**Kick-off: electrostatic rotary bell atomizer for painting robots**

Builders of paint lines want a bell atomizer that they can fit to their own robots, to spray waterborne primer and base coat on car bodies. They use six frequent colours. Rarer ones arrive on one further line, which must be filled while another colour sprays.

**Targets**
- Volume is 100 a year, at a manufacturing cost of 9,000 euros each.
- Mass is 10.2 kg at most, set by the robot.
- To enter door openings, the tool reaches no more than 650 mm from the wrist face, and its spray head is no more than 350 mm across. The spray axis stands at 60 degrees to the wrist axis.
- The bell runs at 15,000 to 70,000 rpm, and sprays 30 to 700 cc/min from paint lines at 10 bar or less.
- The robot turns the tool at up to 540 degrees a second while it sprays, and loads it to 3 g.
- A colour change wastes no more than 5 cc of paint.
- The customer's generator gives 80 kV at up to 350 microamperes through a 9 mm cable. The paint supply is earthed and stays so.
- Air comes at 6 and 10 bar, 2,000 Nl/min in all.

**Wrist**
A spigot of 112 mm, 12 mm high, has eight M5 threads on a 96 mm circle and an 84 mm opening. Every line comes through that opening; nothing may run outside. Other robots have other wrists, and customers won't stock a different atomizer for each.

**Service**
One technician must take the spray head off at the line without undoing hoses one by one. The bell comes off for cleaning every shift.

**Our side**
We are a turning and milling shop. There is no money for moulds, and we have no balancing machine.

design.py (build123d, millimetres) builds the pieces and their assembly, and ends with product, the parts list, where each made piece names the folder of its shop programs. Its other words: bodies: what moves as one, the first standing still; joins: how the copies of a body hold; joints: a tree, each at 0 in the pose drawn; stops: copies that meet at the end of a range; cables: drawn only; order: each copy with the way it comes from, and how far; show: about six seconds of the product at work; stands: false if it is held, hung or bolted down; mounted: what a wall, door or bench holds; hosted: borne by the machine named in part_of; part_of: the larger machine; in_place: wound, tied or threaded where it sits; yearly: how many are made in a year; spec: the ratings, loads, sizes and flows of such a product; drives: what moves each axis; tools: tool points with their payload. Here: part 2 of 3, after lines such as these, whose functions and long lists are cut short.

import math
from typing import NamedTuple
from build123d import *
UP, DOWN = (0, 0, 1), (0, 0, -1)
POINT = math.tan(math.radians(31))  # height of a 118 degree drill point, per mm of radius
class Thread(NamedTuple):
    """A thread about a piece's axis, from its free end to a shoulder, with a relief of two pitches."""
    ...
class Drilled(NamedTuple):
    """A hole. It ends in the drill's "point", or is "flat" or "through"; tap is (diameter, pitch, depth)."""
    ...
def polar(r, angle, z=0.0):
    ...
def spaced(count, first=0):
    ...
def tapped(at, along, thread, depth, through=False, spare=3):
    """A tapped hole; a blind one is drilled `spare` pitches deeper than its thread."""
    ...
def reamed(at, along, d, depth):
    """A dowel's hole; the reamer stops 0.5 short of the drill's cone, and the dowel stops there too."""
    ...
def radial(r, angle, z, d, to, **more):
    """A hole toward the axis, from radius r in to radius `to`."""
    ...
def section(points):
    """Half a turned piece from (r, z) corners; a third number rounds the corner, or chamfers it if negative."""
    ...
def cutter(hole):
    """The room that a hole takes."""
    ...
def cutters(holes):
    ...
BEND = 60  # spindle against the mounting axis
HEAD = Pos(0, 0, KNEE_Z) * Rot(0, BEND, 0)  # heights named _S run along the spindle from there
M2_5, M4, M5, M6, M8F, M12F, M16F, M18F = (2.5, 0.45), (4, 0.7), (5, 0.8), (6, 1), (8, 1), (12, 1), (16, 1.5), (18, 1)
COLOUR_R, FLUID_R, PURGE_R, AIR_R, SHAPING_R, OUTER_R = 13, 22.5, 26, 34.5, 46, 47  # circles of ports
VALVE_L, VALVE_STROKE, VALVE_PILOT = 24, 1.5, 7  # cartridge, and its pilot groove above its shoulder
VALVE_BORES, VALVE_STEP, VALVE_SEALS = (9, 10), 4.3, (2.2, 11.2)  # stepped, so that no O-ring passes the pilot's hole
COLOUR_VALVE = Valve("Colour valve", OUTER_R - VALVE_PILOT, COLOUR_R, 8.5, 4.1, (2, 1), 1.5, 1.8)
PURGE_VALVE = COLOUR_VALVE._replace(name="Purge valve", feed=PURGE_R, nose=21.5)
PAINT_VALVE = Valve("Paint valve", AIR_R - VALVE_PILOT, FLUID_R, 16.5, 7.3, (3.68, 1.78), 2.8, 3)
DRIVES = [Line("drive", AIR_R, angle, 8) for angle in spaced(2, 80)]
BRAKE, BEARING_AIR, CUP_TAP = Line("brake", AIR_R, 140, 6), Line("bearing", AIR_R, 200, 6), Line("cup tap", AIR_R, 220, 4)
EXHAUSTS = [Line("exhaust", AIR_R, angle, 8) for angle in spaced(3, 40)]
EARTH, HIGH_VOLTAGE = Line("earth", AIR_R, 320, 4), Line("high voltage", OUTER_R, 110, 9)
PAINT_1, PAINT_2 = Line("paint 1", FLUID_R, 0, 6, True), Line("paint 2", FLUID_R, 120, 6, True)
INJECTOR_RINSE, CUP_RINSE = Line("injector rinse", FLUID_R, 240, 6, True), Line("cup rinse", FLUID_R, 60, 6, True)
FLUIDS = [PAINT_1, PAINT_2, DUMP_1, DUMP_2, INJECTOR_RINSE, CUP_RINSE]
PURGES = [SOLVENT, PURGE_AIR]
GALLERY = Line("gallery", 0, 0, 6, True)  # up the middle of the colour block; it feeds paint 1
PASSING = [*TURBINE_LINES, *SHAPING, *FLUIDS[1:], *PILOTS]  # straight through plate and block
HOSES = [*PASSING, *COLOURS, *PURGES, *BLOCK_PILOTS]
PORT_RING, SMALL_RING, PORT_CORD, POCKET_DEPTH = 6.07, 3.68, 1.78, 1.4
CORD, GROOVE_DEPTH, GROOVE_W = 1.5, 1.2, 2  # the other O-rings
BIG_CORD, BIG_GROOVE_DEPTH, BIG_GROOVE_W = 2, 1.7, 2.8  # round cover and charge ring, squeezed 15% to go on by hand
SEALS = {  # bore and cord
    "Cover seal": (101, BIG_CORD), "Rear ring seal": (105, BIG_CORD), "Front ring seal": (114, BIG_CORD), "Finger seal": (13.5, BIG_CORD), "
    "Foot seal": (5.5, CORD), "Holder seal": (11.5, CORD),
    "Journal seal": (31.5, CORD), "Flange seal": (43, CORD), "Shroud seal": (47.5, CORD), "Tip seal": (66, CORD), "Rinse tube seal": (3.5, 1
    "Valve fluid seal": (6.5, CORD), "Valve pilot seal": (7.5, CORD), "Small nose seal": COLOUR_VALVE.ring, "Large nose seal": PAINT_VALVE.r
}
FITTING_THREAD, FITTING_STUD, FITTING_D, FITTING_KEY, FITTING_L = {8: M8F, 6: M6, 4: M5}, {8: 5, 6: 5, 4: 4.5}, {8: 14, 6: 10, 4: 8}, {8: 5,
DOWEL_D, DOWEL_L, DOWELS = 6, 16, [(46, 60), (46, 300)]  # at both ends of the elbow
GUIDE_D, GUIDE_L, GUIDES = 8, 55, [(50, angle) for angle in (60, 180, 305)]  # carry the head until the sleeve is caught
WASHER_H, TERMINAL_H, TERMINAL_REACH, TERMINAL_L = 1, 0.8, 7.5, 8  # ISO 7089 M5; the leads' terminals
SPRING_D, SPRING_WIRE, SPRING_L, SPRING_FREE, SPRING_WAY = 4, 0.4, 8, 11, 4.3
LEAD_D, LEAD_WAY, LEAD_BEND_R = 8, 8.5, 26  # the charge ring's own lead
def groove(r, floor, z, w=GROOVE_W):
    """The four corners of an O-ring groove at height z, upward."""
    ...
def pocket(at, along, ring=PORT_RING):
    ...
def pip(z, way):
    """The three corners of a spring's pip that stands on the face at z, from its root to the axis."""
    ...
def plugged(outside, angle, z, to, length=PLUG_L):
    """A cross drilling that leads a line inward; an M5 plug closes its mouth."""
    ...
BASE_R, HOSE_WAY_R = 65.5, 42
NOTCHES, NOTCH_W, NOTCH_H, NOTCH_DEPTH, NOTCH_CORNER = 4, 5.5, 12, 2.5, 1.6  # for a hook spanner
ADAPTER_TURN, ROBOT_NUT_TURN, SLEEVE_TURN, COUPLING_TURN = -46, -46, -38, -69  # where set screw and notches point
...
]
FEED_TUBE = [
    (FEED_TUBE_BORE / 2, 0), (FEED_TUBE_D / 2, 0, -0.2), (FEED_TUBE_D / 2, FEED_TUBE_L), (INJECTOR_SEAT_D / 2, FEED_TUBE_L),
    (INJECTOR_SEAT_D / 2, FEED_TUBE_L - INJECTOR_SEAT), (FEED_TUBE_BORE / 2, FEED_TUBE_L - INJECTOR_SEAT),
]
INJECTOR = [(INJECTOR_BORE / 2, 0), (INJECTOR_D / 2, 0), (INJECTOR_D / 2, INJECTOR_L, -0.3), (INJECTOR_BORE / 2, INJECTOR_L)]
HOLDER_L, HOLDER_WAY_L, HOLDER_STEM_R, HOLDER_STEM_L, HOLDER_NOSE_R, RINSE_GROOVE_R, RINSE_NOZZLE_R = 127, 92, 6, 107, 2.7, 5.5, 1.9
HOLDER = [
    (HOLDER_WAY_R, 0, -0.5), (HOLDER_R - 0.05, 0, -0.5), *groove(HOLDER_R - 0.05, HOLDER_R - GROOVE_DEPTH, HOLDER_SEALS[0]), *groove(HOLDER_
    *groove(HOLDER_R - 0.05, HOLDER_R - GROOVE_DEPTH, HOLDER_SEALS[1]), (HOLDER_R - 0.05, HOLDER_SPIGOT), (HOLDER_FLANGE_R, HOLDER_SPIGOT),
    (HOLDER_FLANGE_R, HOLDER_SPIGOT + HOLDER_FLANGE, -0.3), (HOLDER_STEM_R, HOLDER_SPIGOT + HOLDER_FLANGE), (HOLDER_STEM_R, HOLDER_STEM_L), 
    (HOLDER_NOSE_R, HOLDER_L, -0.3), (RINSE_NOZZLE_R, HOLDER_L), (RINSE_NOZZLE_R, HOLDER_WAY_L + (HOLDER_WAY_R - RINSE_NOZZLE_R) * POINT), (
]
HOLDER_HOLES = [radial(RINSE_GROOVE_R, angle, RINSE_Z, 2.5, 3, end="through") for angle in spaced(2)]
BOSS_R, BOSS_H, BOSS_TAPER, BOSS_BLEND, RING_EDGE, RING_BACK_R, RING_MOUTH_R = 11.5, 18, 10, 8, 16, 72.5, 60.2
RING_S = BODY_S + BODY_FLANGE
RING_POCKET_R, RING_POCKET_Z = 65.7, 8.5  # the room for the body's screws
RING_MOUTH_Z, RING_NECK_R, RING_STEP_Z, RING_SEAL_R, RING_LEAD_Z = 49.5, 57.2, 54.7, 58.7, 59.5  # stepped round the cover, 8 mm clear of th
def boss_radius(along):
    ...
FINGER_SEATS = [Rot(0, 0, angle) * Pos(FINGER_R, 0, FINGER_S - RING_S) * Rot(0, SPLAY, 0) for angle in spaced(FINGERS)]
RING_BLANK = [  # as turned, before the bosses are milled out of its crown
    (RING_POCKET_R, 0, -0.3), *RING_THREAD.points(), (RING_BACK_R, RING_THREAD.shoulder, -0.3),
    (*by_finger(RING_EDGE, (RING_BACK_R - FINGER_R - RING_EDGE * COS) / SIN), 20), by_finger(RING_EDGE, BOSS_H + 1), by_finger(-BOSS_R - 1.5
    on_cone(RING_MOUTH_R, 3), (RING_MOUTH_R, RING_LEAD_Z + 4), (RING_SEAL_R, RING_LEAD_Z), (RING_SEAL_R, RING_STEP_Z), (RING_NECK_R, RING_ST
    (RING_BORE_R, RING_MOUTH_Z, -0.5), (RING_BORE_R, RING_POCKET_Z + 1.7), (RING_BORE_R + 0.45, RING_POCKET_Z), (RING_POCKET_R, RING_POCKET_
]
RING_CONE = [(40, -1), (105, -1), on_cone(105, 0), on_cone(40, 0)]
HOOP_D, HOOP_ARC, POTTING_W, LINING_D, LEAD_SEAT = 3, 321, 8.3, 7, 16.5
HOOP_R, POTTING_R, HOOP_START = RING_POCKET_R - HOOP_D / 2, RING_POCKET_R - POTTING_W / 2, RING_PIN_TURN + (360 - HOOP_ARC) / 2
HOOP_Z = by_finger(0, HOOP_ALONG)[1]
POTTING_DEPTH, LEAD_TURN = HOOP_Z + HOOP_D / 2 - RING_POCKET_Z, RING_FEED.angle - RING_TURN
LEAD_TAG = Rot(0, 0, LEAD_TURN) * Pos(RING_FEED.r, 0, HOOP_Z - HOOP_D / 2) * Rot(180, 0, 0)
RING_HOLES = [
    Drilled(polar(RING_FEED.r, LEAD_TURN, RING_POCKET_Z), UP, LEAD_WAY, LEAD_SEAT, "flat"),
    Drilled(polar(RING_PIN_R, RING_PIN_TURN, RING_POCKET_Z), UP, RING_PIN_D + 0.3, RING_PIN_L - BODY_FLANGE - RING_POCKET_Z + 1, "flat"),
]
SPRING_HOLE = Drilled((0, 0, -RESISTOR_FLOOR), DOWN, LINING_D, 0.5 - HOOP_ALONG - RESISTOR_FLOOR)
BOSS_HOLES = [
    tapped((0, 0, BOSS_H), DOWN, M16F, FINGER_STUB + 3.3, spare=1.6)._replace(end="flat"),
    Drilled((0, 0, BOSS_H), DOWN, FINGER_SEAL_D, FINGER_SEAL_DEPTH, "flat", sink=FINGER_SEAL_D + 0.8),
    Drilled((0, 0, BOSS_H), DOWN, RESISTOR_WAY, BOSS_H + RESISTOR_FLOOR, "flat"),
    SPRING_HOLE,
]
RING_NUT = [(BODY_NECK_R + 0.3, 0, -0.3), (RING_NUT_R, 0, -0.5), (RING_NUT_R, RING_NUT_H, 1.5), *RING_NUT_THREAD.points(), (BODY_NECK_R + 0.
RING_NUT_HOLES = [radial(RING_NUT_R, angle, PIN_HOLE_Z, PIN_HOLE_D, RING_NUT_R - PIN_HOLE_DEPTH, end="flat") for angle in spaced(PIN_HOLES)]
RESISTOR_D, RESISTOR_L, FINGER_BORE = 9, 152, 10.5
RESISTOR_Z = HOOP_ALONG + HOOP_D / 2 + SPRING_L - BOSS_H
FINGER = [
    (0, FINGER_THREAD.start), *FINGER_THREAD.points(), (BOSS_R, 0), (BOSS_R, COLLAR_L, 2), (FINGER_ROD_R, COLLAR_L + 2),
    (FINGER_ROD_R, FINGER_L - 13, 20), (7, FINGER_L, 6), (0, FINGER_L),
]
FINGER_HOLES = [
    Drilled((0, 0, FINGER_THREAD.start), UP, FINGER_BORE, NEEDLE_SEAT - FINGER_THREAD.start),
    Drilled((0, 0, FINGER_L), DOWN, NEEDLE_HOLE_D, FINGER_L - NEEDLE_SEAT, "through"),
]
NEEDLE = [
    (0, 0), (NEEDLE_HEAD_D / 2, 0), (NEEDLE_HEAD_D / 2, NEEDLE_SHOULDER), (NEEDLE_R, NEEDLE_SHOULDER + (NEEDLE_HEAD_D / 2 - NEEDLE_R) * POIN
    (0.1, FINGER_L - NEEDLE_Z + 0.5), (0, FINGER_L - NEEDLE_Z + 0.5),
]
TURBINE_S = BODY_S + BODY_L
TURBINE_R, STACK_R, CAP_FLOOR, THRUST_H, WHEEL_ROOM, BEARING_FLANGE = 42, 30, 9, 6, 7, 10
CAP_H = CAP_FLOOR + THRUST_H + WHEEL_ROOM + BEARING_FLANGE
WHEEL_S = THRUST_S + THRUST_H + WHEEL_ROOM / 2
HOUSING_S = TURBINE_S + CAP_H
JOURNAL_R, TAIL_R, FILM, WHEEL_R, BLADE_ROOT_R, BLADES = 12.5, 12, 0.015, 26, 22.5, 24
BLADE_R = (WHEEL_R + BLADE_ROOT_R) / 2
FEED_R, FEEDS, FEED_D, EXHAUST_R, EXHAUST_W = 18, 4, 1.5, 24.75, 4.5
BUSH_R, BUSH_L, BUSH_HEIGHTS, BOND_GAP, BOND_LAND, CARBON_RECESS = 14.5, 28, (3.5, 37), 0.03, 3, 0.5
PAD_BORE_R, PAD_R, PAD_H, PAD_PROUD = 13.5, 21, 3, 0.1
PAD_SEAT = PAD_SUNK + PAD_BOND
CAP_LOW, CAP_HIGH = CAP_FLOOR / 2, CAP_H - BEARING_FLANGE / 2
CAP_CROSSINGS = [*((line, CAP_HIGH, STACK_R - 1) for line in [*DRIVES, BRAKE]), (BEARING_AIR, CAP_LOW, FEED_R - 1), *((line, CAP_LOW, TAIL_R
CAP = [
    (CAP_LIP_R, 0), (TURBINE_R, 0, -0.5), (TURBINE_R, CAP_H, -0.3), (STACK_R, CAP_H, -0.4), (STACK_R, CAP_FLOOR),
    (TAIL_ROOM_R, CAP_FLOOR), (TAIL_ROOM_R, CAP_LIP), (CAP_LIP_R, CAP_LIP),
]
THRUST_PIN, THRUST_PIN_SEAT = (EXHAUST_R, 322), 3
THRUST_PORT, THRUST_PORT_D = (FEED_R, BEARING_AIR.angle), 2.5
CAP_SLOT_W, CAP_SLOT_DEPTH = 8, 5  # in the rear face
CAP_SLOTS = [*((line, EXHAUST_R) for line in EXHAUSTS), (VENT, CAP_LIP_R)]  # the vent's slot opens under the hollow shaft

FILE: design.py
CAP_HOLES = [
    *(Drilled(line.at(0), UP, 5 if line.tube == 8 else 3.5, z + 1) for line, z, _ in CAP_CROSSINGS if line != BEARING_AIR),
    *(Drilled(line.at(0), UP, 3.5, CAP_H, "through") for line in (BEARING_AIR, CUP_TAP)),
    *(plugged(TURBINE_R, line.angle, z, to) for line, z, to in CAP_CROSSINGS),
    Drilled(BACK_RINSE.at(0), UP, RINSE_TUBE_WAY, CAP_H, "through"),
    reamed(polar(*THRUST_PIN, CAP_FLOOR), DOWN, KEY_D, THRUST_PIN_SEAT),
    Drilled(polar(*THRUST_PORT, CAP_FLOOR), DOWN, THRUST_PORT_D, CAP_FLOOR - CAP_LOW),
    *(Drilled(polar(EXHAUST_R, line.angle), UP, 5.5, CAP_FLOOR, "through") for line in EXHAUSTS),
    *(Drilled(polar(AIR_R, angle), UP, 4.5, CAP_H, "through") for angle in TURBINE_SCREW_ANGLES),
    *(tapped(polar(AIR_R, angle, CAP_H), DOWN, M4, 12) for angle in CAP_SCREW_ANGLES),
    *(reamed(polar(*pin), UP, TURBINE_PIN_D, TURBINE_PIN_L / 2) for pin in TURBINE_PINS),
]

THRUST = [
    (TAIL_R + 1, 0), (STACK_R - 0.05, 0, -0.4), (STACK_R - 0.05, THRUST_H), (PAD_R + BOND_GAP, THRUST_H, -0.3), (PAD_R + BOND_GAP, THRUST_H - PAD_SEAT), (TAIL_R + 1, THRUST_H - PAD_SEAT),
]
THRUST_GROOVE = (EXHAUST_R, EXHAUST_W, 3.5)  # gathers the exhaust: radius, width, depth in the rear face
THRUST_SLOTS, THRUST_SLOT_ARC = 6, 30  # a slot lies behind each jet, and runs on the way the wheel carries its air
THRUST_SLOT_ANGLES = spaced(THRUST_SLOTS, THRUST_PIN[1] + (360 / THRUST_SLOTS - THRUST_SLOT_ARC) / 2)
THRUST_HOLES = [
    Drilled(polar(*THRUST_PORT), UP, THRUST_PORT_D, THRUST_H - PAD_SEAT, "through"),
    pocket(polar(*THRUST_PORT), UP, SMALL_RING),
    Drilled(polar(*THRUST_PIN), UP, KEY_D + 0.1, THRUST_H, "through"),
]
WHEEL_SPACER = [(WHEEL_R + 0.3, 0), (STACK_R - 0.05, 0, -0.3), (STACK_R - 0.05, WHEEL_ROOM, -0.3), (WHEEL_R + 0.3, WHEEL_ROOM)]

BEARING_L, BEARING_R, BEARING_WAIST_R, BEARING_SEAL_Z = 69.5, 17, 16, 64
NOZZLE_D, BRAKE_NOZZLE_D, NOZZLE_SLOPE, NOZZLE_CHAMBER_R = 2.5, 2, 30, 22.5
BEARING_PIN = (26.5, 340)
RIB_R, RIB_START, RIB_END = JOURNAL_R + 0.5, BUSH_HEIGHTS[0] + BUSH_L, BUSH_HEIGHTS[1]  # both bushes stop on it
BEARING = [
    (PAD_R + BOND_GAP, 0, -0.3), (STACK_R - 0.03, 0, -0.4), (STACK_R - 0.03, BEARING_FLANGE), (BEARING_WAIST_R, BEARING_FLANGE), (BEARING_WAIST_R, BEARING_SEAL_Z - 4),
    (BEARING_R - 0.03, BEARING_SEAL_Z - 4), *groove(BEARING_R - 0.03, BEARING_R - GROOVE_DEPTH, BEARING_SEAL_Z), (BEARING_R - 0.03, BEARING_L, -0.5),
    (BUSH_R + BOND_GAP, BEARING_L, -0.3), (BUSH_R + BOND_GAP, RIB_END), (RIB_R, RIB_END), (RIB_R, RIB_START), (BUSH_R + BOND_GAP, RIB_START),
    (BUSH_R + BOND_GAP, PAD_SEAT, -0.3), (PAD_R + BOND_GAP, PAD_SEAT),
]


def nozzle(line, d, way):
    """From the wheel's side of the flange back to the line's chamber; way 1 drives the wheel and -1 brakes it."""
    slope = math.radians(NOZZLE_SLOPE)
    run = BEARING_FLANGE / 2 / math.tan(slope)
    angle = line.angle + way * math.degrees(math.atan2(run, BLADE_R))
    along = Vector(polar(math.cos(slope), angle - way * 90, math.sin(slope)))
    return Drilled(tuple(Vector(polar(BLADE_R, angle)) - along * d), tuple(along), d, d + run / math.cos(slope))


BEARING_HOLES = [
    *(radial(STACK_R, line.angle, BEARING_FLANGE / 2, 5, NOZZLE_CHAMBER_R) for line in [*DRIVES, BRAKE]),
    *(nozzle(line, NOZZLE_D, 1) for line in DRIVES),
    nozzle(BRAKE, BRAKE_NOZZLE_D, -1),
    *(Drilled(polar(FEED_R, angle, BEARING_FLANGE), DOWN, FEED_D, BEARING_FLANGE - PAD_SEAT, "through") for angle in spaced(FEEDS)),
    *(radial(BEARING_WAIST_R, angle, z + BUSH_L / 2, FEED_D, BUSH_R - 0.2, end="through") for z in BUSH_HEIGHTS for angle in spaced(FEEDS, 45)),
    Drilled(polar(*BEARING_PIN, BEARING_FLANGE), DOWN, KEY_D + 0.1, KEY_L / 2 + 0.5),
]

HOUSING_L, HOUSING_FLANGE, NOSE_R, FEED_ROOM_R, HOUSING_CROSS_Z, SCREW_SINK = 60, 10, 24, 23, 5.5, 4.2
CARRIER_SCREW_R, CARRIER_SCREW_ANGLES = 20.5, spaced(3, 40)
HOUSING_CROSSINGS = [(BEARING_AIR, HOUSING_CROSS_Z, BEARING_R - 1), (CUP_TAP, HOUSING_CROSS_Z, CARRIER_SCREW_R)]
HOUSING = [
    (FEED_ROOM_R, 0), (TURBINE_R, 0, -0.3), (TURBINE_R, HOUSING_FLANGE, -0.5), (NOSE_R, HOUSING_FLANGE, 4), (NOSE_R, HOUSING_L, -0.5),
    (BEARING_R, HOUSING_L, -0.3), (BEARING_R, GROOVE_DEPTH, -0.8), (FEED_ROOM_R, GROOVE_DEPTH),
]
HOUSING_HOLES = [
    *(Drilled(line.at(0), UP, 3.5, HOUSING_CROSS_Z + 0.5) for line, _, _ in HOUSING_CROSSINGS),
    *(pocket(line.at(0), UP, SMALL_RING) for line, _, _ in HOUSING_CROSSINGS),
    *(plugged(TURBINE_R, line.angle, z, to) for line, z, to in HOUSING_CROSSINGS),
    Drilled(BACK_RINSE.at(0), UP, RINSE_TUBE_WAY, HOUSING_FLANGE, "through"),
    Drilled(polar(CARRIER_SCREW_R, CUP_TAP.angle, HOUSING_L), DOWN, 4, HOUSING_L - HOUSING_CROSS_Z),
    *(Drilled(polar(AIR_R, angle), UP, 4.5, HOUSING_FLANGE, "through") for angle in [*TURBINE_SCREW_ANGLES, *CAP_SCREW_ANGLES]),
    *(Drilled(polar(AIR_R, angle, HOUSING_FLANGE), DOWN, 7.6, SCREW_SINK, "flat") for angle in [*TURBINE_SCREW_ANGLES, *CAP_SCREW_ANGLES]),
    *(tapped(polar(CARRIER_SCREW_R, angle, HOUSING_L), DOWN, M2_5, 7) for angle in CARRIER_SCREW_ANGLES),
    reamed(polar(*BEARING_PIN), UP, KEY_D, KEY_L / 2),
]

CARRIER_S = HOUSING_S + HOUSING_L
CARRIER_H, SHAFT_NOSE_R, MAGNET_R, MAGNET_W, MAGNET_H, MAGNET_GAP = 6, 11, 14.5, 4, 3.5, 0.4
CARRIER = [(SHAFT_NOSE_R + 0.3, 0, -0.5), (NOSE_R, 0, -0.3), (NOSE_R, CARRIER_H, -0.3), (SHAFT_NOSE_R + 0.3, CARRIER_H)]
MAGNET_GROOVE = (MAGNET_R, MAGNET_W + 0.6, MAGNET_H)  # epoxy fills the room beside the magnet
CARRIER_HOLES = [
    *(Drilled(polar(CARRIER_SCREW_R, angle, CARRIER_H), DOWN, 2.9, CARRIER_H, "through", sink=5.8) for angle in CARRIER_SCREW_ANGLES),
    Drilled(polar(CARRIER_SCREW_R - 1, CUP_TAP.angle, CARRIER_H), DOWN, 2.5, CARRIER_H, "through"),
]

CUP_S = CARRIER_S + CARRIER_H  # the shaft's nose, and the gauge plane of the cup's cone
CONE_R, CONE_TAPER, SHAFT_BORE_R, SHAFT_HOLLOW_R, TAIL_Z, TAIL_FLAT, TAIL_FLAT_L = 9.5, math.tan(math.radians(8)), 7.5, 9, -16, 10.8, 4.5
NOSE_Z, WHEEL_HALF = CUP_S - WHEEL_S, WHEEL_ROOM / 2 - PAD_PROUD - FILM
JOURNAL_END = NOSE_Z - CARRIER_H - 0.5
CONE_END = NOSE_Z - (CONE_R - SHAFT_BORE_R) / CONE_TAPER
BUCKET_R, BUCKET_APEX, BLADE_NOSE, BLADE_NOSE_R, BLADE_WING = 4, 3.4, 2.1, 0.6, -3.6  # arrowhead blade, along the rim
PASSAGE_EDGE = WHEEL_ROOM / 2 + 0.3
VENT_HEIGHTS = (WHEEL_HALF + 1.35, WHEEL_ROOM / 2 + (RIB_START + RIB_END) / 2)  # at the corner of journal and thrust face, and between the bushes
SHAFT_HOLES = [radial(JOURNAL_R, angle, z, 1.5, SHAFT_HOLLOW_R - 0.2, end="through") for z in VENT_HEIGHTS for angle in spaced(4)]
# The hollow is ground true to the journal. Shaft and cup are then each balanced to ISO 21940 G1, the shaft on a land at each end and the cup on its pull ring.
REAR_LAND, FRONT_LAND, UNBALANCE = (-9, -6.5), JOURNAL_END - 3, 0.02  # g mm at the most in each plane


def shaft_profile(stock=0.0):
    """The shaft, with `stock` left on the faces that are ground."""
    r, half, hollow = JOURNAL_R - FILM + stock, WHEEL_HALF + stock, SHAFT_HOLLOW_R - stock
    return [
        (hollow, TAIL_Z), (TAIL_R, TAIL_Z, -0.3), *groove(TAIL_R, r, sum(REAR_LAND) / 2, REAR_LAND[1] - REAR_LAND[0]), (TAIL_R, -half), (WHEEL_R, -half), (WHEEL_R, half),
        (TAIL_R, half), (TAIL_R, WHEEL_HALF + 2.5), (r, WHEEL_HALF + 2.5), *groove(r, TAIL_R, FRONT_LAND - 0.75, 1.5), (r, JOURNAL_END, -0.3 - stock),
        (SHAFT_NOSE_R, JOURNAL_END), (SHAFT_NOSE_R, NOSE_Z, -0.3),
        (CONE_R - stock, NOSE_Z), (SHAFT_BORE_R, CONE_END + stock / CONE_TAPER), (SHAFT_BORE_R, CONE_END - 5), (hollow, CONE_END - 5 - (hollow - SHAFT_BORE_R) * POINT),
    ]


def blade_passage():
    """The room between one blade's hollow back and the next one's nose; x runs the way the wheel turns."""
    horn = BUCKET_APEX - BUCKET_R + math.sqrt(BUCKET_R**2 - PASSAGE_EDGE**2)
    with BuildSketch() as sketch:
        with BuildLine():
            ThreePointArc((horn, -PASSAGE_EDGE), (BUCKET_APEX, 0), (horn, PASSAGE_EDGE))
            Polyline((horn, PASSAGE_EDGE), (BLADE_WING, PASSAGE_EDGE), (BLADE_NOSE, 0), (BLADE_WING, -PASSAGE_EDGE), (horn, -PASSAGE_EDGE))
        make_face()
        fillet(sketch.vertices().sort_by_distance((BLADE_NOSE, 0, 0))[0], BLADE_NOSE_R)
    return sketch.sketch


# ---------------------------------------------------------------- Cup, shrouds and cover
CUP_R, CUP_H, RIM_W, CUP_HUB, CUP_SEAT_R, CUP_SHOULDER, CUP_THROAT = 25, 22.5, 0.6, 13.5, 14, 2, -1.2
SERRATIONS, SERRATION_L, SERRATION_DEPTH, SERRATION_TOOL = 90, 3, 0.15, 2
CUP_COLLAR_R, CUP_COLLAR_Z, CUP_SEAT_TOP = 11.5, 0.5, 6.5
CUP_THREAD = Thread(10, 1, False, -CUP_HUB, CUP_THROAT + 2)  # runs out into the bell
BELL_KNEE = (22.5, 22.5 - CUP_THREAD.d / 2 + CUP_THROAT)  # the 45 degree bell steepens here
CUP = [
    (CUP_THREAD.d / 2, -CUP_HUB), (CONE_R - CUP_HUB * CONE_TAPER, -CUP_HUB, -0.4), (CONE_R + CUP_COLLAR_Z * CONE_TAPER, CUP_COLLAR_Z),
    (CUP_COLLAR_R, CUP_COLLAR_Z), (CUP_COLLAR_R, CUP_SHOULDER),
    (CUP_SEAT_R + 0.025, CUP_SHOULDER, -0.3), (CUP_SEAT_R + 0.025, CUP_SEAT_TOP), (23.3, 15.8, 8), (CUP_R, CUP_H), (CUP_R - RIM_W, CUP_H), (*BELL_KNEE, 7), (CUP_THREAD.d / 2, CUP_THROAT),
]
RIM_SLOPE = math.atan2(CUP_R - RIM_W - BELL_KNEE[0], CUP_H - BELL_KNEE[1])
SERRATION_R = CUP_R - RIM_W - (SERRATION_TOOL / 2 - SERRATION_DEPTH) / math.cos(RIM_SLOPE)  # the groove's axis, at the rim
PULL_RING_R, PULL_HUB_R, PULL_HUB_TOP = 21, 15.2, 6  # hardened and pressed 0.05 tight; at top speed its bore grows 0.02
PULL_RING = [
    (CUP_COLLAR_R + 0.1, MAGNET_GAP), (PULL_RING_R, MAGNET_GAP), (PULL_RING_R, CUP_SHOULDER, -0.5), (PULL_HUB_R, CUP_SHOULDER, 1), (PULL_HUB_R, PULL_HUB_TOP),
    (CUP_SEAT_R, PULL_HUB_TOP, -0.2), (CUP_SEAT_R, CUP_SHOULDER), (CUP_COLLAR_R + 0.1, CUP_SHOULDER),
]
DEFLECTOR_THREAD = Thread(10, 1, True, -13, CUP_THROAT)
DEFLECTOR_R, DEFLECTOR_NECK_R, DEFLECTOR_H = 12, 7.5, 7  # paint leaves by the gap under its disc
DEFLECTOR_WAY_R, WEIR_R, WEIR_Z, DRIVER_SLOT = 3.5, 5, 1.5, 1.5  # spinning paint lies in the wider chamber, and can't run back into the shaft
DISC_Z, WAY_END = 4.8, 5  # the paint strikes the solid middle of the disc
WASH_HOLES, WASH_HOLE_D, WASH_FRONT_R = 3, 0.7, 0.9  # the rinse is aimed at them; they slant inward, so spinning paint can't follow
DEFLECTOR = [
    (DEFLECTOR_WAY_R, DEFLECTOR_THREAD.start), *DEFLECTOR_THREAD.points(), (CUP_THREAD.d / 2, CUP_THROAT), (DEFLECTOR_NECK_R, CUP_THROAT + 2.5), (DEFLECTOR_NECK_R, DISC_Z),
    (DEFLECTOR_R - 1.7, DISC_Z), (DEFLECTOR_R, DEFLECTOR_H - 0.5), (DEFLECTOR_R, DEFLECTOR_H), (0, DEFLECTOR_H), (0, WAY_END),
    (WEIR_R, WAY_END), (WEIR_R, WEIR_Z), (DEFLECTOR_WAY_R, WEIR_Z),
]


def slanted(start, end, d, over):
    """A hole through two points, drilled from `over` before the first to as far beyond the second."""
    run = Vector(end) - Vector(start)
    return Drilled(tuple(Vector(start) - run.normalized() * over), tuple(run.normalized()), d, run.length + 2 * over, "through")


DEFLECTOR_HOLES = [
    *(radial(DEFLECTOR_NECK_R, angle, 3.3, 2, WEIR_R - 0.5, end="through") for angle in spaced(6)),
    *(slanted(polar(WASH_FRONT_R, angle, DEFLECTOR_H), polar(RINSE_NOZZLE_R, angle, WAY_END), WASH_HOLE_D, 0.3) for angle in spaced(WASH_HOLES, 30)),
]

TIP_S, TIP_H, TIP_R, TIP_FLANGE_R, TIP_FLANGE, TIP_WALL, TIP_BORE_R, TIP_THROAT_R = 279, 15.5, 31.3, 34.15, 5, 3, 29.7, 23.4
AIR_HOLES, STRAIGHT_R, SWIRL_R = 36, 26.4, 27.7
AIR_HOLE_D, SWIRL = 0.7, 35  # 72 holes pass 850 Nl/min at 2.5 bar
TIP_INLET = 1.5  # this chamfer lets the shaping air in past the inner shroud's cone
TIP = [
    (TIP_BORE_R, 0, -TIP_INLET), (TIP_FLANGE_R, 0, -0.3), *groove(TIP_FLANGE_R, TIP_FLANGE_R + 0.05 - GROOVE_DEPTH, TIP_FLANGE / 2), (TIP_FLANGE_R, TIP_FLANGE, -0.3), (TIP_R, TIP_FLANGE),
    (TIP_R, TIP_H - 1.2, 0.6), (28.6, TIP_H), (CUP_R, TIP_H), (TIP_THROAT_R, TIP_H - TIP_WALL), (TIP_BORE_R, TIP_H - TIP_WALL),
]


def swirl_hole(angle):
    along = Vector(polar(math.sin(math.radians(SWIRL)), angle + 90, -math.cos(math.radians(SWIRL))))
    return Drilled(tuple(Vector(polar(SWIRL_R, angle, TIP_H)) - along * 0.5), tuple(along), AIR_HOLE_D, 1 + TIP_WALL / -along.Z, "through")


TIP_HOLES = [
    *(Drilled(polar(STRAIGHT_R, angle, TIP_H), DOWN, AIR_HOLE_D, TIP_WALL, "through") for angle in spaced(AIR_HOLES, 5)),
    *map(swirl_hole, spaced(AIR_HOLES)),
]

SHROUD_S = HOUSING_S + HOUSING_FLANGE
SHROUD_L, SHROUD_SEAL_Z = TIP_S + TIP_H - TIP_WALL - SHROUD_S, 7
SHROUD_STEP = CUP_S + 1 - SHROUD_S
SHROUD_FOOT_R, SHROUD_R, SHROUD_THROAT_R = 30.5, 27, 22
SHROUD_COLLAR_R, SHROUD_COLLAR_Z, SHROUD_COLLAR_H = 38.3, 40, 8.5  # takes the rinse tube
SHROUD = [
    (NOSE_R + 4.3, 0), (SHROUD_FOOT_R, 0, -0.3), (SHROUD_FOOT_R, 9), (SHROUD_R, 15), (SHROUD_R, SHROUD_COLLAR_Z), (SHROUD_COLLAR_R, SHROUD_COLLAR_Z, -0.3),
    (SHROUD_COLLAR_R, SHROUD_COLLAR_Z + SHROUD_COLLAR_H), (SHROUD_R + 1.6, SHROUD_L - 11), (SHROUD_R, SHROUD_L - 8.5), (SHROUD_R, SHROUD_L - 7),
    (NOSE_R + 1.8, SHROUD_L - GROOVE_DEPTH), (NOSE_R, SHROUD_L - GROOVE_DEPTH), (NOSE_R, SHROUD_L), (TIP_THROAT_R, SHROUD_L), (SHROUD_THROAT_R, SHROUD_L - 2.5), (SHROUD_THROAT_R, SHROUD_STEP),
    (NOSE_R + 0.05, SHROUD_STEP), *groove(NOSE_R + 0.05, NOSE_R + GROOVE_DEPTH, SHROUD_SEAL_Z)[::-1], (NOSE_R + 0.05, 4.25),
]
BACK_NOZZLE_D, BACK_NOZZLE = 1.6, polar(SHROUD_THROAT_R, BACK_RINSE.angle, SHROUD_L - 6.5)  # aimed at the back of the cup
SHROUD_HOLES = [
    Drilled(BACK_RINSE.at(SHROUD_COLLAR_Z), UP, RINSE_SOCKET_D, RINSE_TUBE_SEAT, sink=RINSE_SOCKET_D + 1),
    slanted(BACK_NOZZLE, BACK_RINSE._replace(r=AIR_R - 0.9).at(SHROUD_COLLAR_Z + RINSE_TUBE_SEAT + 1.2), BACK_NOZZLE_D, 1),
]
RINSE_TUBE_S = TURBINE_S - RINSE_TUBE_SEAT
RINSE_TUBE_L = SHROUD_S + SHROUD_COLLAR_Z + RINSE_TUBE_SEAT - RINSE_TUBE_S - 0.5
RINSE_TUBE_SEALS = (3, RINSE_TUBE_L - 3)
RINSE_TUBE = [
    (RINSE_TUBE_BORE / 2, 0), (RINSE_TUBE_D / 2, 0, -0.4), *(corner for z in RINSE_TUBE_SEALS for corner in groove(RINSE_TUBE_D / 2, SEALS["Rinse tube seal"][0] / 2, z, 1.5)),
    (RINSE_TUBE_D / 2, RINSE_TUBE_L, -0.4), (RINSE_TUBE_BORE / 2, RINSE_TUBE_L),
]

COVER_S, COVER_L, COVER_R, COVER_COLLAR_R, COVER_COLLAR_Z = RING_S + RING_MOUTH_Z + 0.5, 182.3, 58.5, 62.5, 51.5
COVER_FLATS, COVER_FLAT_R, COVER_TURN = 6, 59, 43
COVER_THREAD = Thread(BODY_THREAD.d, BODY_THREAD.pitch, False, 0, 16)  # it catches 8 mm before either O-ring meets its lead-in
COVER_NECK, FRONT_SEAL_Z, COVER_CLEAR_R, COVER_LEAD_Z = 5, 8, 52.8, BODY_S + COVER_SEAL_Z - 2.5 - COVER_S
COVER_LEDGE = TIP_S + TIP_FLANGE - COVER_S
COVER = [
    (RING_NECK_R - 0.2, 0, -0.5), (RING_NECK_R - 0.2, COVER_NECK), (COVER_R, COVER_NECK, -0.3), *groove(COVER_R, RING_SEAL_R - BIG_GROOVE_DEPTH, FRONT_SEAL_Z, BIG_GROOVE_W),
    (COVER_R, 14), (COVER_COLLAR_R, COVER_COLLAR_Z, 3), (COVER_R, COVER_COLLAR_Z + 6, 3), (COVER_R, 120.5, 215), (41, 170, 95), (TIP_R + 0.9, COVER_L),
    (TIP_R + 0.05, COVER_L), (TIP_R + 0.05, COVER_LEDGE), (TIP_FLANGE_R + 0.05, COVER_LEDGE), (TIP_FLANGE_R + 0.05, COVER_LEDGE - 6), (39.5, 163), (46.8, 140), (COVER_BORE_R, 114),
    (COVER_BORE_R, COVER_LEAD_Z), (COVER_CLEAR_R, COVER_LEAD_Z - (COVER_CLEAR_R - COVER_BORE_R) / math.tan(math.radians(15))),
    (COVER_CLEAR_R, COVER_THREAD.shoulder, -0.5), *COVER_THREAD.points()[::-1],
]


# ================================================================ Made pieces
def notch_planes(r, z):
    return [Plane(polar(r, angle, z), x_dir=polar(1, angle + 90), z_dir=polar(1, angle)) for angle in spaced(NOTCHES)]


def turned(profile, holes=()):
    """A round piece: its section revolved, then its holes."""
    with BuildPart() as piece:
        revolve(section(profile), Axis.Z)
        if holes:
            add(cutters(holes), mode=Mode.SUBTRACT)
    return piece.part


def notched(profile, r, z):
    """A ring nut with notches for a hook spanner."""
    with BuildPart() as nut:
        revolve(section(profile), Axis.Z)
        with BuildSketch(*notch_planes(r, z)):
            RectangleRounded(NOTCH_W, NOTCH_H, NOTCH_CORNER)
        extrude(amount=-NOTCH_DEPTH, mode=Mode.SUBTRACT)
    return nut.part


def make_robot_adapter():
    return turned(ADAPTER, ADAPTER_HOLES)


def make_robot_nut():
    return notched(ROBOT_NUT, BASE_R, ROBOT_NUT_NOTCH_Z)


def make_spacer():
    return turned(SPACER, SPACER_HOLES)

def make_rear_support():
    return turned(SUPPORT, SUPPORT_HOLES)


def make_disconnect_plate():
    return turned(PLATE, PLATE_HOLES)


def make_sleeve():
    return notched(SLEEVE, FLARE_R, SLEEVE_NOTCH_Z)


def make_colour_block():
    return turned(BLOCK, BLOCK_HOLES)


def make_coupling_nut():
    return notched(COUPLING, COUPLING_R, COUPLING_NOTCH_Z)


def make_elbow():
    with BuildPart() as elbow:
        with BuildSketch(Plane.XY.offset(BEND_START)):
            Circle(ELBOW_R)
        revolve(axis=Axis((BEND_R, 0, BEND_START), (0, 1, 0)), revolution_arc=BEND)
        with BuildSketch(ELBOW_FACE):
            Circle(ELBOW_R)
        extrude(amount=BEND_TANGENT - BODY_S)
        split(bisect_by=Plane.XY.offset(FOOT_H), keep=Keep.TOP)
        revolve(section(ELBOW_FOOT), Axis.Z)
        for plane, pockets, way in ((Plane.XY, FOOT_POCKETS, 1), (ELBOW_FACE, FACE_POCKETS, -1)):
            for first, last, depth in pockets:
                with BuildSketch(plane):
                    SlotArc(Edge.make_circle(POCKET_R, start_angle=first, end_angle=last), POCKET_W)
                extrude(amount=way * depth, mode=Mode.SUBTRACT)
        add(cutters(ELBOW_HOLES), mode=Mode.SUBTRACT)
    return elbow.part


def make_high_voltage_socket():
    return turned(SOCKET, SOCKET_HOLES)


def make_contact():
    return turned(CONTACT)


def make_contact_spring():
    with BuildPart() as spring:
        with BuildSketch():
            Circle(SPRING_D / 2)
            Circle(SPRING_D / 2 - SPRING_WIRE, mode=Mode.SUBTRACT)
        extrude(amount=SPRING_L)
    return spring.part


def make_foot_earth_rod():
    return turned(FOOT_ROD)


def make_head_earth_rod():
    return turned(HEAD_ROD)


def make_valve_body():
    return turned(BODY, BODY_HOLES)


def make_restrictor():
    return turned(RESTRICTOR)


def make_injector_foot():
    return turned(INJECTOR_FOOT)


def make_feed_tube():
    return turned(FEED_TUBE)


def make_injector():
    return turned(INJECTOR)


def make_injector_holder():
    return turned(HOLDER, HOLDER_HOLES)


def make_ring_nut():
    return turned(RING_NUT, RING_NUT_HOLES)


def make_ring_pin():
    return turned(RING_PIN)


def potting_outline():
    """The hoop's groove, which stops short of the ring pin on both sides."""
    with BuildSketch() as sketch:
        SlotArc(Edge.make_circle(POTTING_R, start_angle=0, end_angle=HOOP_ARC), POTTING_W, rotation=HOOP_START)
    return sketch.sketch


def make_charge_ring():
    outline = potting_outline()
    with BuildPart() as ring:
        revolve(section(RING_CONE), Axis.Z)
        with Locations(*[seat * Pos(0, 0, -3) for seat in FINGER_SEATS]):
            Cone(boss_radius(-3), BOSS_R, BOSS_H + 3, align=(Align.CENTER, Align.CENTER, Align.MIN))
        fillet(ring.edges().filter_by(GeomType.BSPLINE), BOSS_BLEND)
        revolve(section(RING_BLANK), Axis.Z, mode=Mode.INTERSECT)
        with BuildSketch(Plane.XY.offset(RING_POCKET_Z)):
            add(outline)
        extrude(amount=POTTING_DEPTH, mode=Mode.SUBTRACT)
        add(cutters(RING_HOLES), mode=Mode.SUBTRACT)
        with Locations(*FINGER_SEATS):
            add(cutters(BOSS_HOLES), mode=Mode.SUBTRACT)
    return ring.part


def make_ring_conductor():
    with BuildPart() as hoop:
        with BuildSketch(Plane.XZ):
            with Locations((HOOP_R, 0)):
                Circle(HOOP_D / 2)
        revolve(axis=Axis.Z, revolution_arc=HOOP_ARC)
    return hoop.part


def make_finger():
    return turned(FINGER, FINGER_HOLES)


def make_needle():
    return turned(NEEDLE)


def make_turbine_cap():
    with BuildPart() as cap:
        revolve(section(CAP), Axis.Z)
        with BuildSketch():
            for line, inner in CAP_SLOTS:
                with Locations(polar((inner + AIR_R) / 2, line.angle)):
                    SlotCenterToCenter(AIR_R - inner, CAP_SLOT_W, rotation=line.angle)
        extrude(amount=CAP_SLOT_DEPTH, mode=Mode.SUBTRACT)
        add(cutters(CAP_HOLES), mode=Mode.SUBTRACT)
    return cap.part


def make_thrust_plate():
    r, width, depth = THRUST_GROOVE
    with BuildPart() as plate:
        revolve(section(THRUST), Axis.Z)
        with BuildSketch():
            Circle(r + width / 2)
            Circle(r - width / 2, mode=Mode.SUBTRACT)
        extrude(amount=depth, mode=Mode.SUBTRACT)
        with BuildSketch():
            for angle in THRUST_SLOT_ANGLES:
                SlotArc(Edge.make_circle(EXHAUST_R, start_angle=0, end_angle=THRUST_SLOT_ARC), EXHAUST_W - 0.5, rotation=angle)
        extrude(amount=THRUST_H, mode=Mode.SUBTRACT)
        add(cutters(THRUST_HOLES), mode=Mode.SUBTRACT)
    return plate.part


def make_wheel_spacer():
    return turned(WHEEL_SPACER)


def make_air_bearing():
    return turned(BEARING, BEARING_HOLES)


def make_turbine_housing():
    return turned(HOUSING, HOUSING_HOLES)


def make_magnet_carrier():
    r, width, depth = MAGNET_GROOVE
    with BuildPart() as carrier:
        revolve(section(CARRIER), Axis.Z)
        with BuildSketch(Plane.XY.offset(CARRIER_H)):
            Circle(r + width / 2)
            Circle(r - width / 2, mode=Mode.SUBTRACT)
        extrude(amount=-depth, mode=Mode.SUBTRACT)
        add(cutters(CARRIER_HOLES), mode=Mode.SUBTRACT)
    return carrier.part


def make_turbine_shaft():
    passage_outline = blade_passage()
    with BuildPart() as shaft:
        revolve(section(shaft_profile()), Axis.Z)
        with BuildSketch(*[Plane(polar(BLADE_ROOT_R, angle), x_dir=polar(1, angle + 90), z_dir=polar(1, angle)) for angle in spaced(BLADES)]):
            add(passage_outline)
        extrude(amount=WHEEL_R - BLADE_ROOT_R + 1, mode=Mode.SUBTRACT)
        with BuildSketch(Plane.XY.offset(TAIL_Z)):  # two flats chop the microphone's air
            with PolarLocations(TAIL_FLAT + 2, 2):
                Rectangle(4, 2 * TAIL_R)
        extrude(amount=TAIL_FLAT_L, mode=Mode.SUBTRACT)
        add(cutters(SHAFT_HOLES), mode=Mode.SUBTRACT)
    return shaft.part


def make_bell_cup():
    tool = SERRATION_TOOL / 2
    flute = section([(0, -SERRATION_L - tool), (tool, -SERRATION_L - tool, tool - 0.01), (tool, 1), (0, 1)])
    with BuildPart() as cup:
        revolve(section(CUP), Axis.Z)
        serration = revolve(flute, Axis.Z, mode=Mode.PRIVATE)
        with PolarLocations(SERRATION_R, SERRATIONS):
            with Locations(Pos(0, 0, CUP_H) * Rot(0, math.degrees(RIM_SLOPE), 0)):
                add(serration, mode=Mode.SUBTRACT)
    return cup.part


def make_pull_ring():
    return turned(PULL_RING)


def make_deflector():
    with BuildPart() as deflector:
        revolve(section(DEFLECTOR), Axis.Z)
        with BuildSketch(Plane.XY.offset(DEFLECTOR_THREAD.start)):
            Rectangle(2 * DEFLECTOR_R, DRIVER_SLOT)
        extrude(amount=DRIVER_SLOT, mode=Mode.SUBTRACT)
        add(cutters(DEFLECTOR_HOLES), mode=Mode.SUBTRACT)
    return deflector.part


def make_inner_shroud():
    return turned(SHROUD, SHROUD_HOLES)


def make_rinse_tube():
    return turned(RINSE_TUBE)


def make_shroud_tip():
    return turned(TIP, TIP_HOLES)


def make_cover():
    with BuildPart() as cover:
        revolve(section(COVER), Axis.Z)
        with BuildSketch():
            with PolarLocations(COVER_FLAT_R + 3, COVER_FLATS):
                Rectangle(6, COVER_R)
        extrude(amount=COVER_COLLAR_Z + 7, mode=Mode.SUBTRACT)
    return cover.part


# ================================================================ Bought pieces
NEEDLE_TOP, VALVE_THREAD_Z = 16, 17


def with_socket(profile, top, across, depth):
    """A turned fastener with a hexagon socket in its top."""
    with BuildPart() as piece:
        revolve(section(profile), Axis.Z)
        with BuildSketch(Plane.XY.offset(top)):
            RegularPolygon(across / 2, 6, major_radius=False)
        extrude(amount=-depth, mode=Mode.SUBTRACT)
    return piece.part


def make_cap_screw(d, length):  # ISO 4762
    head = {4: 7, 5: 8.5, 6: 10}[d] / 2
    return with_socket([(0, -length), (d / 2, -length, -0.12 * d), (d / 2, 0), (head, 0), (head, d, -0.4), (0, d)], d, d - 1, 0.55 * d)


def make_sunk_screw(d, length):  # ISO 10642
    head = 1.12 * d
    return with_socket([(0, -length), (d / 2, -length, -0.1 * d), (d / 2, d / 2 - head), (head, 0), (0, 0)], 0, 0.6 * d, 0.44 * d)


def make_set_screw(d, length):  # ISO 4026
    return with_socket([(0, -length), (d / 2, -length, -0.12 * d), (d / 2, 0), (0, 0)], 0, d / 2, 0.39 * length)


def make_dowel(d, length):  # ISO 2338
    return turned([(0, 0), (d / 2, 0, -0.1 * d), (d / 2, length, -0.1 * d), (0, length)])


def make_grooved_pin(d, length):  # ISO 8745; the ridges beside its grooves bite into acetal
    ridge = d / 2 + 0.03
    return turned([(0, 0), (ridge, 0, -0.1 * d), (ridge, length / 2), (d / 2, length / 2), (d / 2, length, -0.1 * d), (0, length)])


def make_washer(bore, outside, h):
    return turned([(bore / 2, 0), (outside / 2, 0), (outside / 2, h), (bore / 2, h)])


def make_insert():
    return turned([(2, -INSERT_L), (INSERT_D / 2, -INSERT_L), (INSERT_D / 2, 0), (2, 0)])


def make_ring_terminal():
    with BuildPart() as terminal:
        with BuildSketch():
            Circle(4)
            Rectangle(TERMINAL_REACH, 4, align=(Align.MIN, Align.CENTER))
            Circle(2.15, mode=Mode.SUBTRACT)
        extrude(amount=TERMINAL_H)
        with Locations((TERMINAL_REACH, 0)):
            Cylinder(2.2, TERMINAL_L, align=(Align.CENTER, Align.CENTER, Align.MIN))
        with Locations((TERMINAL_REACH, 0, TERMINAL_L)):
            Hole(1.3, 6)
    return terminal.part


def make_solder_tag():
    with BuildPart() as tag:
        Box(HOOP_R - RING_FEED.r + 1, 2, TERMINAL_H, align=(Align.MIN, Align.CENTER, Align.MIN))
        Cylinder(1.5, HOOP_Z - HOOP_D / 2 - RING_POCKET_Z - LEAD_SEAT, align=(Align.CENTER, Align.CENTER, Align.MIN))
    return tag.part


def make_banana_plug():  # its sprung pin is a little over 4 mm
    pin, sleeve = BANANA_D / 2 + 0.025, 2.75
    return turned([(0, -BANANA_L), (pin, -BANANA_L, -1), (pin, 0), (sleeve, 0), (sleeve, BANANA_SLEEVE), (1, BANANA_SLEEVE), (1, 1), (0, 1)])


def make_ring_potting():
    """What is poured into the groove; pins keep the springs' holes open."""
    outline, tag = potting_outline(), make_solder_tag()
    with BuildPart() as linings:
        with Locations(*FINGER_SEATS):
            add(cutter(SPRING_HOLE._replace(d=LINING_D - 0.02, depth=SPRING_HOLE.depth - 0.1, end="flat")))
        with Locations((0, 0, HOOP_Z)):
            Torus(HOOP_R, HOOP_D / 2 + 0.1, mode=Mode.SUBTRACT)
    with BuildPart() as potting:
        with BuildSketch(Plane.XY.offset(RING_POCKET_Z)):
            add(outline)
        extrude(amount=POTTING_DEPTH)
        with BuildSketch(Plane.XZ.rotated((0, 0, HOOP_START))):
            with Locations((HOOP_R, HOOP_Z)):
                Circle(HOOP_D / 2)
                Polygon((0, -HOOP_D / 2), (HOOP_D, -HOOP_D / 2), (HOOP_D, HOOP_D), (-HOOP_D / 2, HOOP_D), (-HOOP_D / 2, 0), align=None)
        revolve(axis=Axis.Z, revolution_arc=HOOP_ARC, mode=Mode.SUBTRACT)
        add(linings.part)
        add(cutter(RING_HOLES[0]._replace(d=LEAD_D + 0.1)), mode=Mode.SUBTRACT)
        with Locations(LEAD_TAG):
            add(tag, mode=Mode.SUBTRACT)
        with Locations(*FINGER_SEATS):
            add(cutter(SPRING_HOLE._replace(d=SPRING_WAY, end="flat")), mode=Mode.SUBTRACT)
    return potting.part


def make_o_ring(bore, cord):
    with BuildPart() as ring:
        Torus((bore + cord) / 2, cord / 2)
    return ring.part


def make_fitting(tube):
    stud, r, end = FITTING_THREAD[tube][0] / 2, FITTING_D[tube] / 2, -FITTING_STUD[tube]
    profile = [(0, end), (stud, end, -0.4), (stud, 0), (r, 0), (r, FITTING_L - 3, -0.5), (r - 1, FITTING_L - 3), (r - 1, FITTING_L), (tube / 2, FITTING_L), (tube / 2, 3), (0, 3)]
    return with_socket(profile, 3, FITTING_KEY[tube], 3 - end)

def make_gland():
    bore = SOCKET_BORES[0] / 2
    with BuildPart() as gland:
        revolve(section([(bore, -8), (8, -8), (8, 3.5), (7.6, 3.5), (7.6, 5.5), (10.65, 5.5), (10.65, 19), (7.6, 25), (bore, 25)]), Axis.Z)
        with BuildSketch():
            RegularPolygon(9.5, 6, major_radius=False)
            Circle(bore, mode=Mode.SUBTRACT)
        extrude(amount=3.5)
    return gland.part


def valve_seat(valve, r):
    """The height of the cone inside a cartridge's nose, at radius r."""
    return valve.floor(r) + valve.gland + 1


def make_valve_case(valve):
    nose, spigot, stem = valve.bore / 2 - 0.05, valve.ring[0] / 2, valve.seat / 2
    chamber, feed, room = 0.75 * nose, valve.feed - valve.shoulder, NEEDLE_TOP + VALVE_STROKE
    fluid, pilot = (d / 2 for d in VALVE_BORES)
    blank = with_socket([
        (stem, valve.floor(spigot) + 0.15), (spigot, valve.floor(spigot) + 0.15), (spigot, valve.floor(spigot) + valve.gland), (nose, valve.floor(nose) + valve.gland),
        (nose, (nose - fluid) * POINT), (fluid - 0.05, -0.05 * POINT), *groove(fluid - 0.05, fluid - GROOVE_DEPTH, VALVE_SEALS[0]), (fluid - 0.05, VALVE_STEP - 0.6),
        (4, VALVE_STEP), (4, VALVE_PILOT + 1.7), (pilot - 0.05, VALVE_PILOT + 2.4), *groove(pilot - 0.05, pilot - GROOVE_DEPTH, VALVE_SEALS[1]),
        (pilot - 0.05, VALVE_THREAD_Z - 1), (6, VALVE_THREAD_Z), (6, VALVE_L, -0.5), (0, VALVE_L), (0, room), (stem + 0.03, room), (stem + 0.03, feed + 2), (chamber, feed + 2),
        (chamber, valve_seat(valve, chamber)), (stem, valve_seat(valve, stem)),
    ], VALVE_L, 6, 4)
    with BuildPart() as case:
        add(blank)
        add(cutters([radial(valve.bore / 2, angle, feed, 1.2 * chamber, stem, end="through") for angle in spaced(4)]), mode=Mode.SUBTRACT)
    return case.part


def make_valve_needle(valve):
    stem, tip = valve.seat / 2, valve.seat / 2 + 0.25
    seat = valve_seat(valve, tip)
    return turned([(0, valve_seat(valve, 0)), (tip, seat), (tip, seat + 0.5), (stem, seat + 1), (stem, NEEDLE_TOP), (0, NEEDLE_TOP)])


def make_resistor():
    r = RESISTOR_D / 2
    return turned([*pip(0, -1)[::-1], (r, 0, -0.3), (r, 6), (r - 0.3, 6), (r - 0.3, RESISTOR_L - 6), (r, RESISTOR_L - 6), (r, RESISTOR_L, -0.3), (0, RESISTOR_L)])


def make_carbon_bush():
    return turned([(JOURNAL_R, 0, -0.3), (BUSH_R, 0), *groove(BUSH_R, BUSH_R - CARBON_RECESS, BUSH_L / 2, BUSH_L - 2 * BOND_LAND), (BUSH_R, BUSH_L), (JOURNAL_R, BUSH_L, -0.3)])


def make_carbon_thrust_ring():
    inner, outer = BUSH_R + 1.2, PAD_R - 1.2
    return turned([(PAD_BORE_R, 0), (inner, 0), (inner, CARBON_RECESS), (outer, CARBON_RECESS), (outer, 0), (PAD_R, 0), (PAD_R, PAD_H), (PAD_BORE_R, PAD_H)])


def make_magnet():
    return turned([(MAGNET_R - MAGNET_W / 2, 0), (MAGNET_R + MAGNET_W / 2, 0), (MAGNET_R + MAGNET_W / 2, MAGNET_H), (MAGNET_R - MAGNET_W / 2, MAGNET_H)])


# ================================================================ Places
FLIP = Rot(180, 0, 0)
RING_PLACE = HEAD * Pos(0, 0, RING_S) * Rot(0, 0, RING_TURN)
FINGER_PLACES = [RING_PLACE * seat * Pos(0, 0, BOSS_H) for seat in FINGER_SEATS]
SEAL_SEAT = POCKET_DEPTH / 2


def head(s, r=0, angle=0):
    """A place in the head, its z along the spindle."""
    return HEAD * Pos(polar(r, angle, s))


def outward(r, angle, z):
    """A place whose z points away from the axis."""
    return Rot(0, 0, angle) * Pos(r, 0, z) * Rot(0, 90, 0)


def valve_places(valve):
    return [place for _, kind, place in VALVES if kind == valve]


def nose_seal(valve):
    return Pos(0, 0, valve.floor(sum(valve.ring) / 2) + valve.gland / 2)


VALVES = [
    *((line.name, valve, outward(valve.shoulder, line.angle, BLOCK_Z + z)) for line, valve, z in BLOCK_VALVES),
    *((line.name, PAINT_VALVE, HEAD * outward(PAINT_VALVE.shoulder, line.angle, BODY_S + VALVE_Z[line])) for line in FLUIDS),
]
PLUGS = [
    *(head(TURBINE_S) * outward(TURBINE_R, line.angle, z) for line, z, _ in CAP_CROSSINGS),
    *(head(HOUSING_S) * outward(TURBINE_R, line.angle, z) for line, z, _ in HOUSING_CROSSINGS),
]
LONG_PLUG = head(BODY_S) * outward(BODY_R, BACK_RINSE.angle, VALVE_Z[CUP_RINSE])
PLATE_SCREWS = [outward(SUPPORT_FLANGE_R - PLATE_SCREW_SINK, angle, PLATE_Z + PLATE_SCREW_Z) for angle in PLATE_SCREW_ANGLES]
SET_SCREW = outward(WRIST_R + 8, ADAPTER_TURN, SET_SCREW_Z)
SPACER_WASHERS = [Pos(polar(SPACER_SCREW_R, angle, SPACER_Z)) * FLIP for angle in spaced(SPACER_SCREWS, 30)]
BODY_WASHERS = [head(BODY_S + BODY_FLANGE, BODY_SCREW_R, angle) for angle in BODY_SCREW_ANGLES]
TERMINAL = Pos(EARTH.at(PLATE_Z)) * Rot(0, 0, EARTH.angle) * FLIP
SOCKET_PLACE = Pos(HIGH_VOLTAGE.at(PLATE_Z))
CONTACT_PLACE = SOCKET_PLACE * Pos(0, 0, SOCKET_CONTACT)
BANANAS = [CONTACT_PLACE * Pos(0, 0, -CONTACT_SHANK) * FLIP, CONTACT_PLACE * Pos(0, 0, CONTACT_HEAD)]  # the supply cable's, and the ring lead's
SPRINGS = [  # three for the earth, then one under each resistor
    Pos(EARTH.at(BLOCK_Z)),
    Pos(EARTH.at(FOOT_Z + FOOT_ROD_TOP)),
    HEAD * Pos(EARTH.at(TURBINE_S - SPRING_L)),
    *(place * Pos(0, 0, RESISTOR_Z - SPRING_L) for place in FINGER_PLACES),
]
TUBES = {tube: [line for line in HOSES if line.tube == tube and line not in PURGES] for tube in (8, 6, 4)}
LARGE_PORTS, SMALL_PORTS = ([line for line in HOSES if plate_ring(line) == ring] for ring in (PORT_RING, SMALL_RING))

if __name__ == "__main__":
    port_seal, small_seal, grooved_pin = make_o_ring(PORT_RING, PORT_CORD), make_o_ring(SMALL_RING, PORT_CORD), make_grooved_pin(DOWEL_D, DOWEL_L)
    seals = {name: make_o_ring(*size) for name, size in SEALS.items()}
    fittings = {tube: make_fitting(tube) for tube in TUBES}
    cases, needles = ({valve: make(valve) for valve in (COLOUR_VALVE, PURGE_VALVE, PAINT_VALVE)} for make in (make_valve_case, make_valve_needle))
    finger, needle, resistor, spring = make_finger(), make_needle(), make_resistor(), make_contact_spring()
    assembly = Compound(children=[
        Pos() * make_robot_adapter(),  # Robot adapter-1
        *[Pos(polar(WRIST_SCREW_R, angle, WRIST_DEPTH + WRIST_WEB)) * make_cap_screw(5, 16) for angle in spaced(WRIST_SCREWS)],  # Wrist screw
        SET_SCREW * make_set_screw(5, 8),  # Set screw-1
        *[Pos(polar(KEY_R, angle, ADAPTER_H - KEY_SEAT)) * make_dowel(KEY_D, KEY_L) for angle in KEY_ANGLES],  # Key dowel
        Pos(polar(*LONG_KEY, WRIST_DEPTH)) * make_dowel(LONG_KEY_D, LONG_KEY_L),  # Long key-1
        Pos(0, 0, ROBOT_NUT_Z) * Rot(0, 0, ROBOT_NUT_TURN) * make_robot_nut(),  # Robot nut-1
        Pos(0, 0, SPACER_Z) * make_spacer(),  # Spacer-1
        *[place * make_washer(5.3, 10, WASHER_H) for place in SPACER_WASHERS],  # Spacer washer
        *[place * Pos(0, 0, WASHER_H) * make_cap_screw(5, 30) for place in SPACER_WASHERS],  # Spacer screw
        Pos(0, 0, SUPPORT_Z) * make_rear_support(),  # Rear support-1
        Pos(0, 0, SLEEVE_Z) * Rot(0, 0, SLEEVE_TURN) * make_sleeve(),  # Sleeve-1
        Pos(0, 0, PLATE_Z) * make_disconnect_plate(),  # Disconnect plate-1
        *[place * make_sunk_screw(4, 16) for place in PLATE_SCREWS],  # Plate screw
        *[Pos(line.at(PLATE_Z)) * FLIP * fittings[8] for line in TUBES[8]],  # Large fitting
        *[Pos(line.at(PLATE_Z)) * FLIP * fittings[6] for line in TUBES[6]],  # Medium fitting
        *[Pos(line.at(PLATE_Z)) * FLIP * fittings[4] for line in TUBES[4]],  # Small fitting
        *[Pos(line.at(PLATE_Z)) * FLIP * fittings[line.tube] for line in PURGES],  # Flush fitting
        TERMINAL * make_ring_terminal(),  # Earth terminal-1
        TERMINAL * Pos(0, 0, TERMINAL_H) * make_cap_screw(4, 6),  # Earth screw-1
        SOCKET_PLACE * make_high_voltage_socket(),  # High voltage socket-1
        SOCKET_PLACE * Pos(0, 0, -SOCKET_BODY_L) * Rot(0, 0, HIGH_VOLTAGE.angle - 30) * FLIP * make_gland(),  # Cable gland-1
        SOCKET_PLACE * Pos(0, 0, SOCKET_SEAL_Z) * seals["Socket seal"],  # Socket seal-1
        CONTACT_PLACE * make_contact(),  # Contact-1
        *[place * make_banana_plug() for place in BANANAS],  # Banana plug
        *[place * spring for place in SPRINGS],  # Contact spring
        Pos(EARTH.at(BLOCK_Z + SPRING_L)) * make_foot_earth_rod(),  # Foot earth rod-1
        HEAD * Pos(EARTH.at(TURBINE_S - SPRING_L - HEAD_ROD_L)) * make_head_earth_rod(),  # Head earth rod-1
        *[Pos(line.at(BLOCK_Z - SEAL_SEAT)) * port_seal for line in LARGE_PORTS],  # Plate seal
        *[Pos(line.at(BLOCK_Z - SEAL_SEAT)) * small_seal for line in SMALL_PORTS],  # Pilot seal
        *[Pos(polar(*guide, PLATE_Z)) * make_dowel(GUIDE_D, GUIDE_L) for guide in GUIDES],  # Plate dowel
        Pos(0, 0, BLOCK_Z) * make_colour_block(),  # Colour block-1
        *[place * cases[COLOUR_VALVE] for place in valve_places(COLOUR_VALVE)],  # Colour valve
        *[place * needles[COLOUR_VALVE] for place in valve_places(COLOUR_VALVE)],  # Colour valve needle
        *[place * cases[PURGE_VALVE] for place in valve_places(PURGE_VALVE)],  # Purge valve
        *[place * needles[PURGE_VALVE] for place in valve_places(PURGE_VALVE)],  # Purge valve needle
        *[Pos(line.at(FOOT_Z - SEAL_SEAT)) * port_seal for line in [*PASSING, GALLERY]],  # Block seal
        *[Pos(polar(r, angle, FOOT_Z - DOWEL_L / 2)) * grooved_pin for r, angle in DOWELS],  # Block pin
        Pos(0, 0, COUPLING_Z) * Rot(0, 0, COUPLING_TURN) * make_coupling_nut(),  # Coupling nut-1
        Pos(0, 0, FOOT_Z) * make_elbow(),  # Elbow-1
        *[head(BODY_S - DOWEL_L / 2, r, angle) * grooved_pin for r, angle in DOWELS],  # Elbow pin
        *[HEAD * Pos(line.at(BODY_S + SEAL_SEAT)) * port_seal for line in [*PASSING, PAINT_1]],  # Body seal
        head(BODY_S) * make_valve_body(),  # Valve body-1
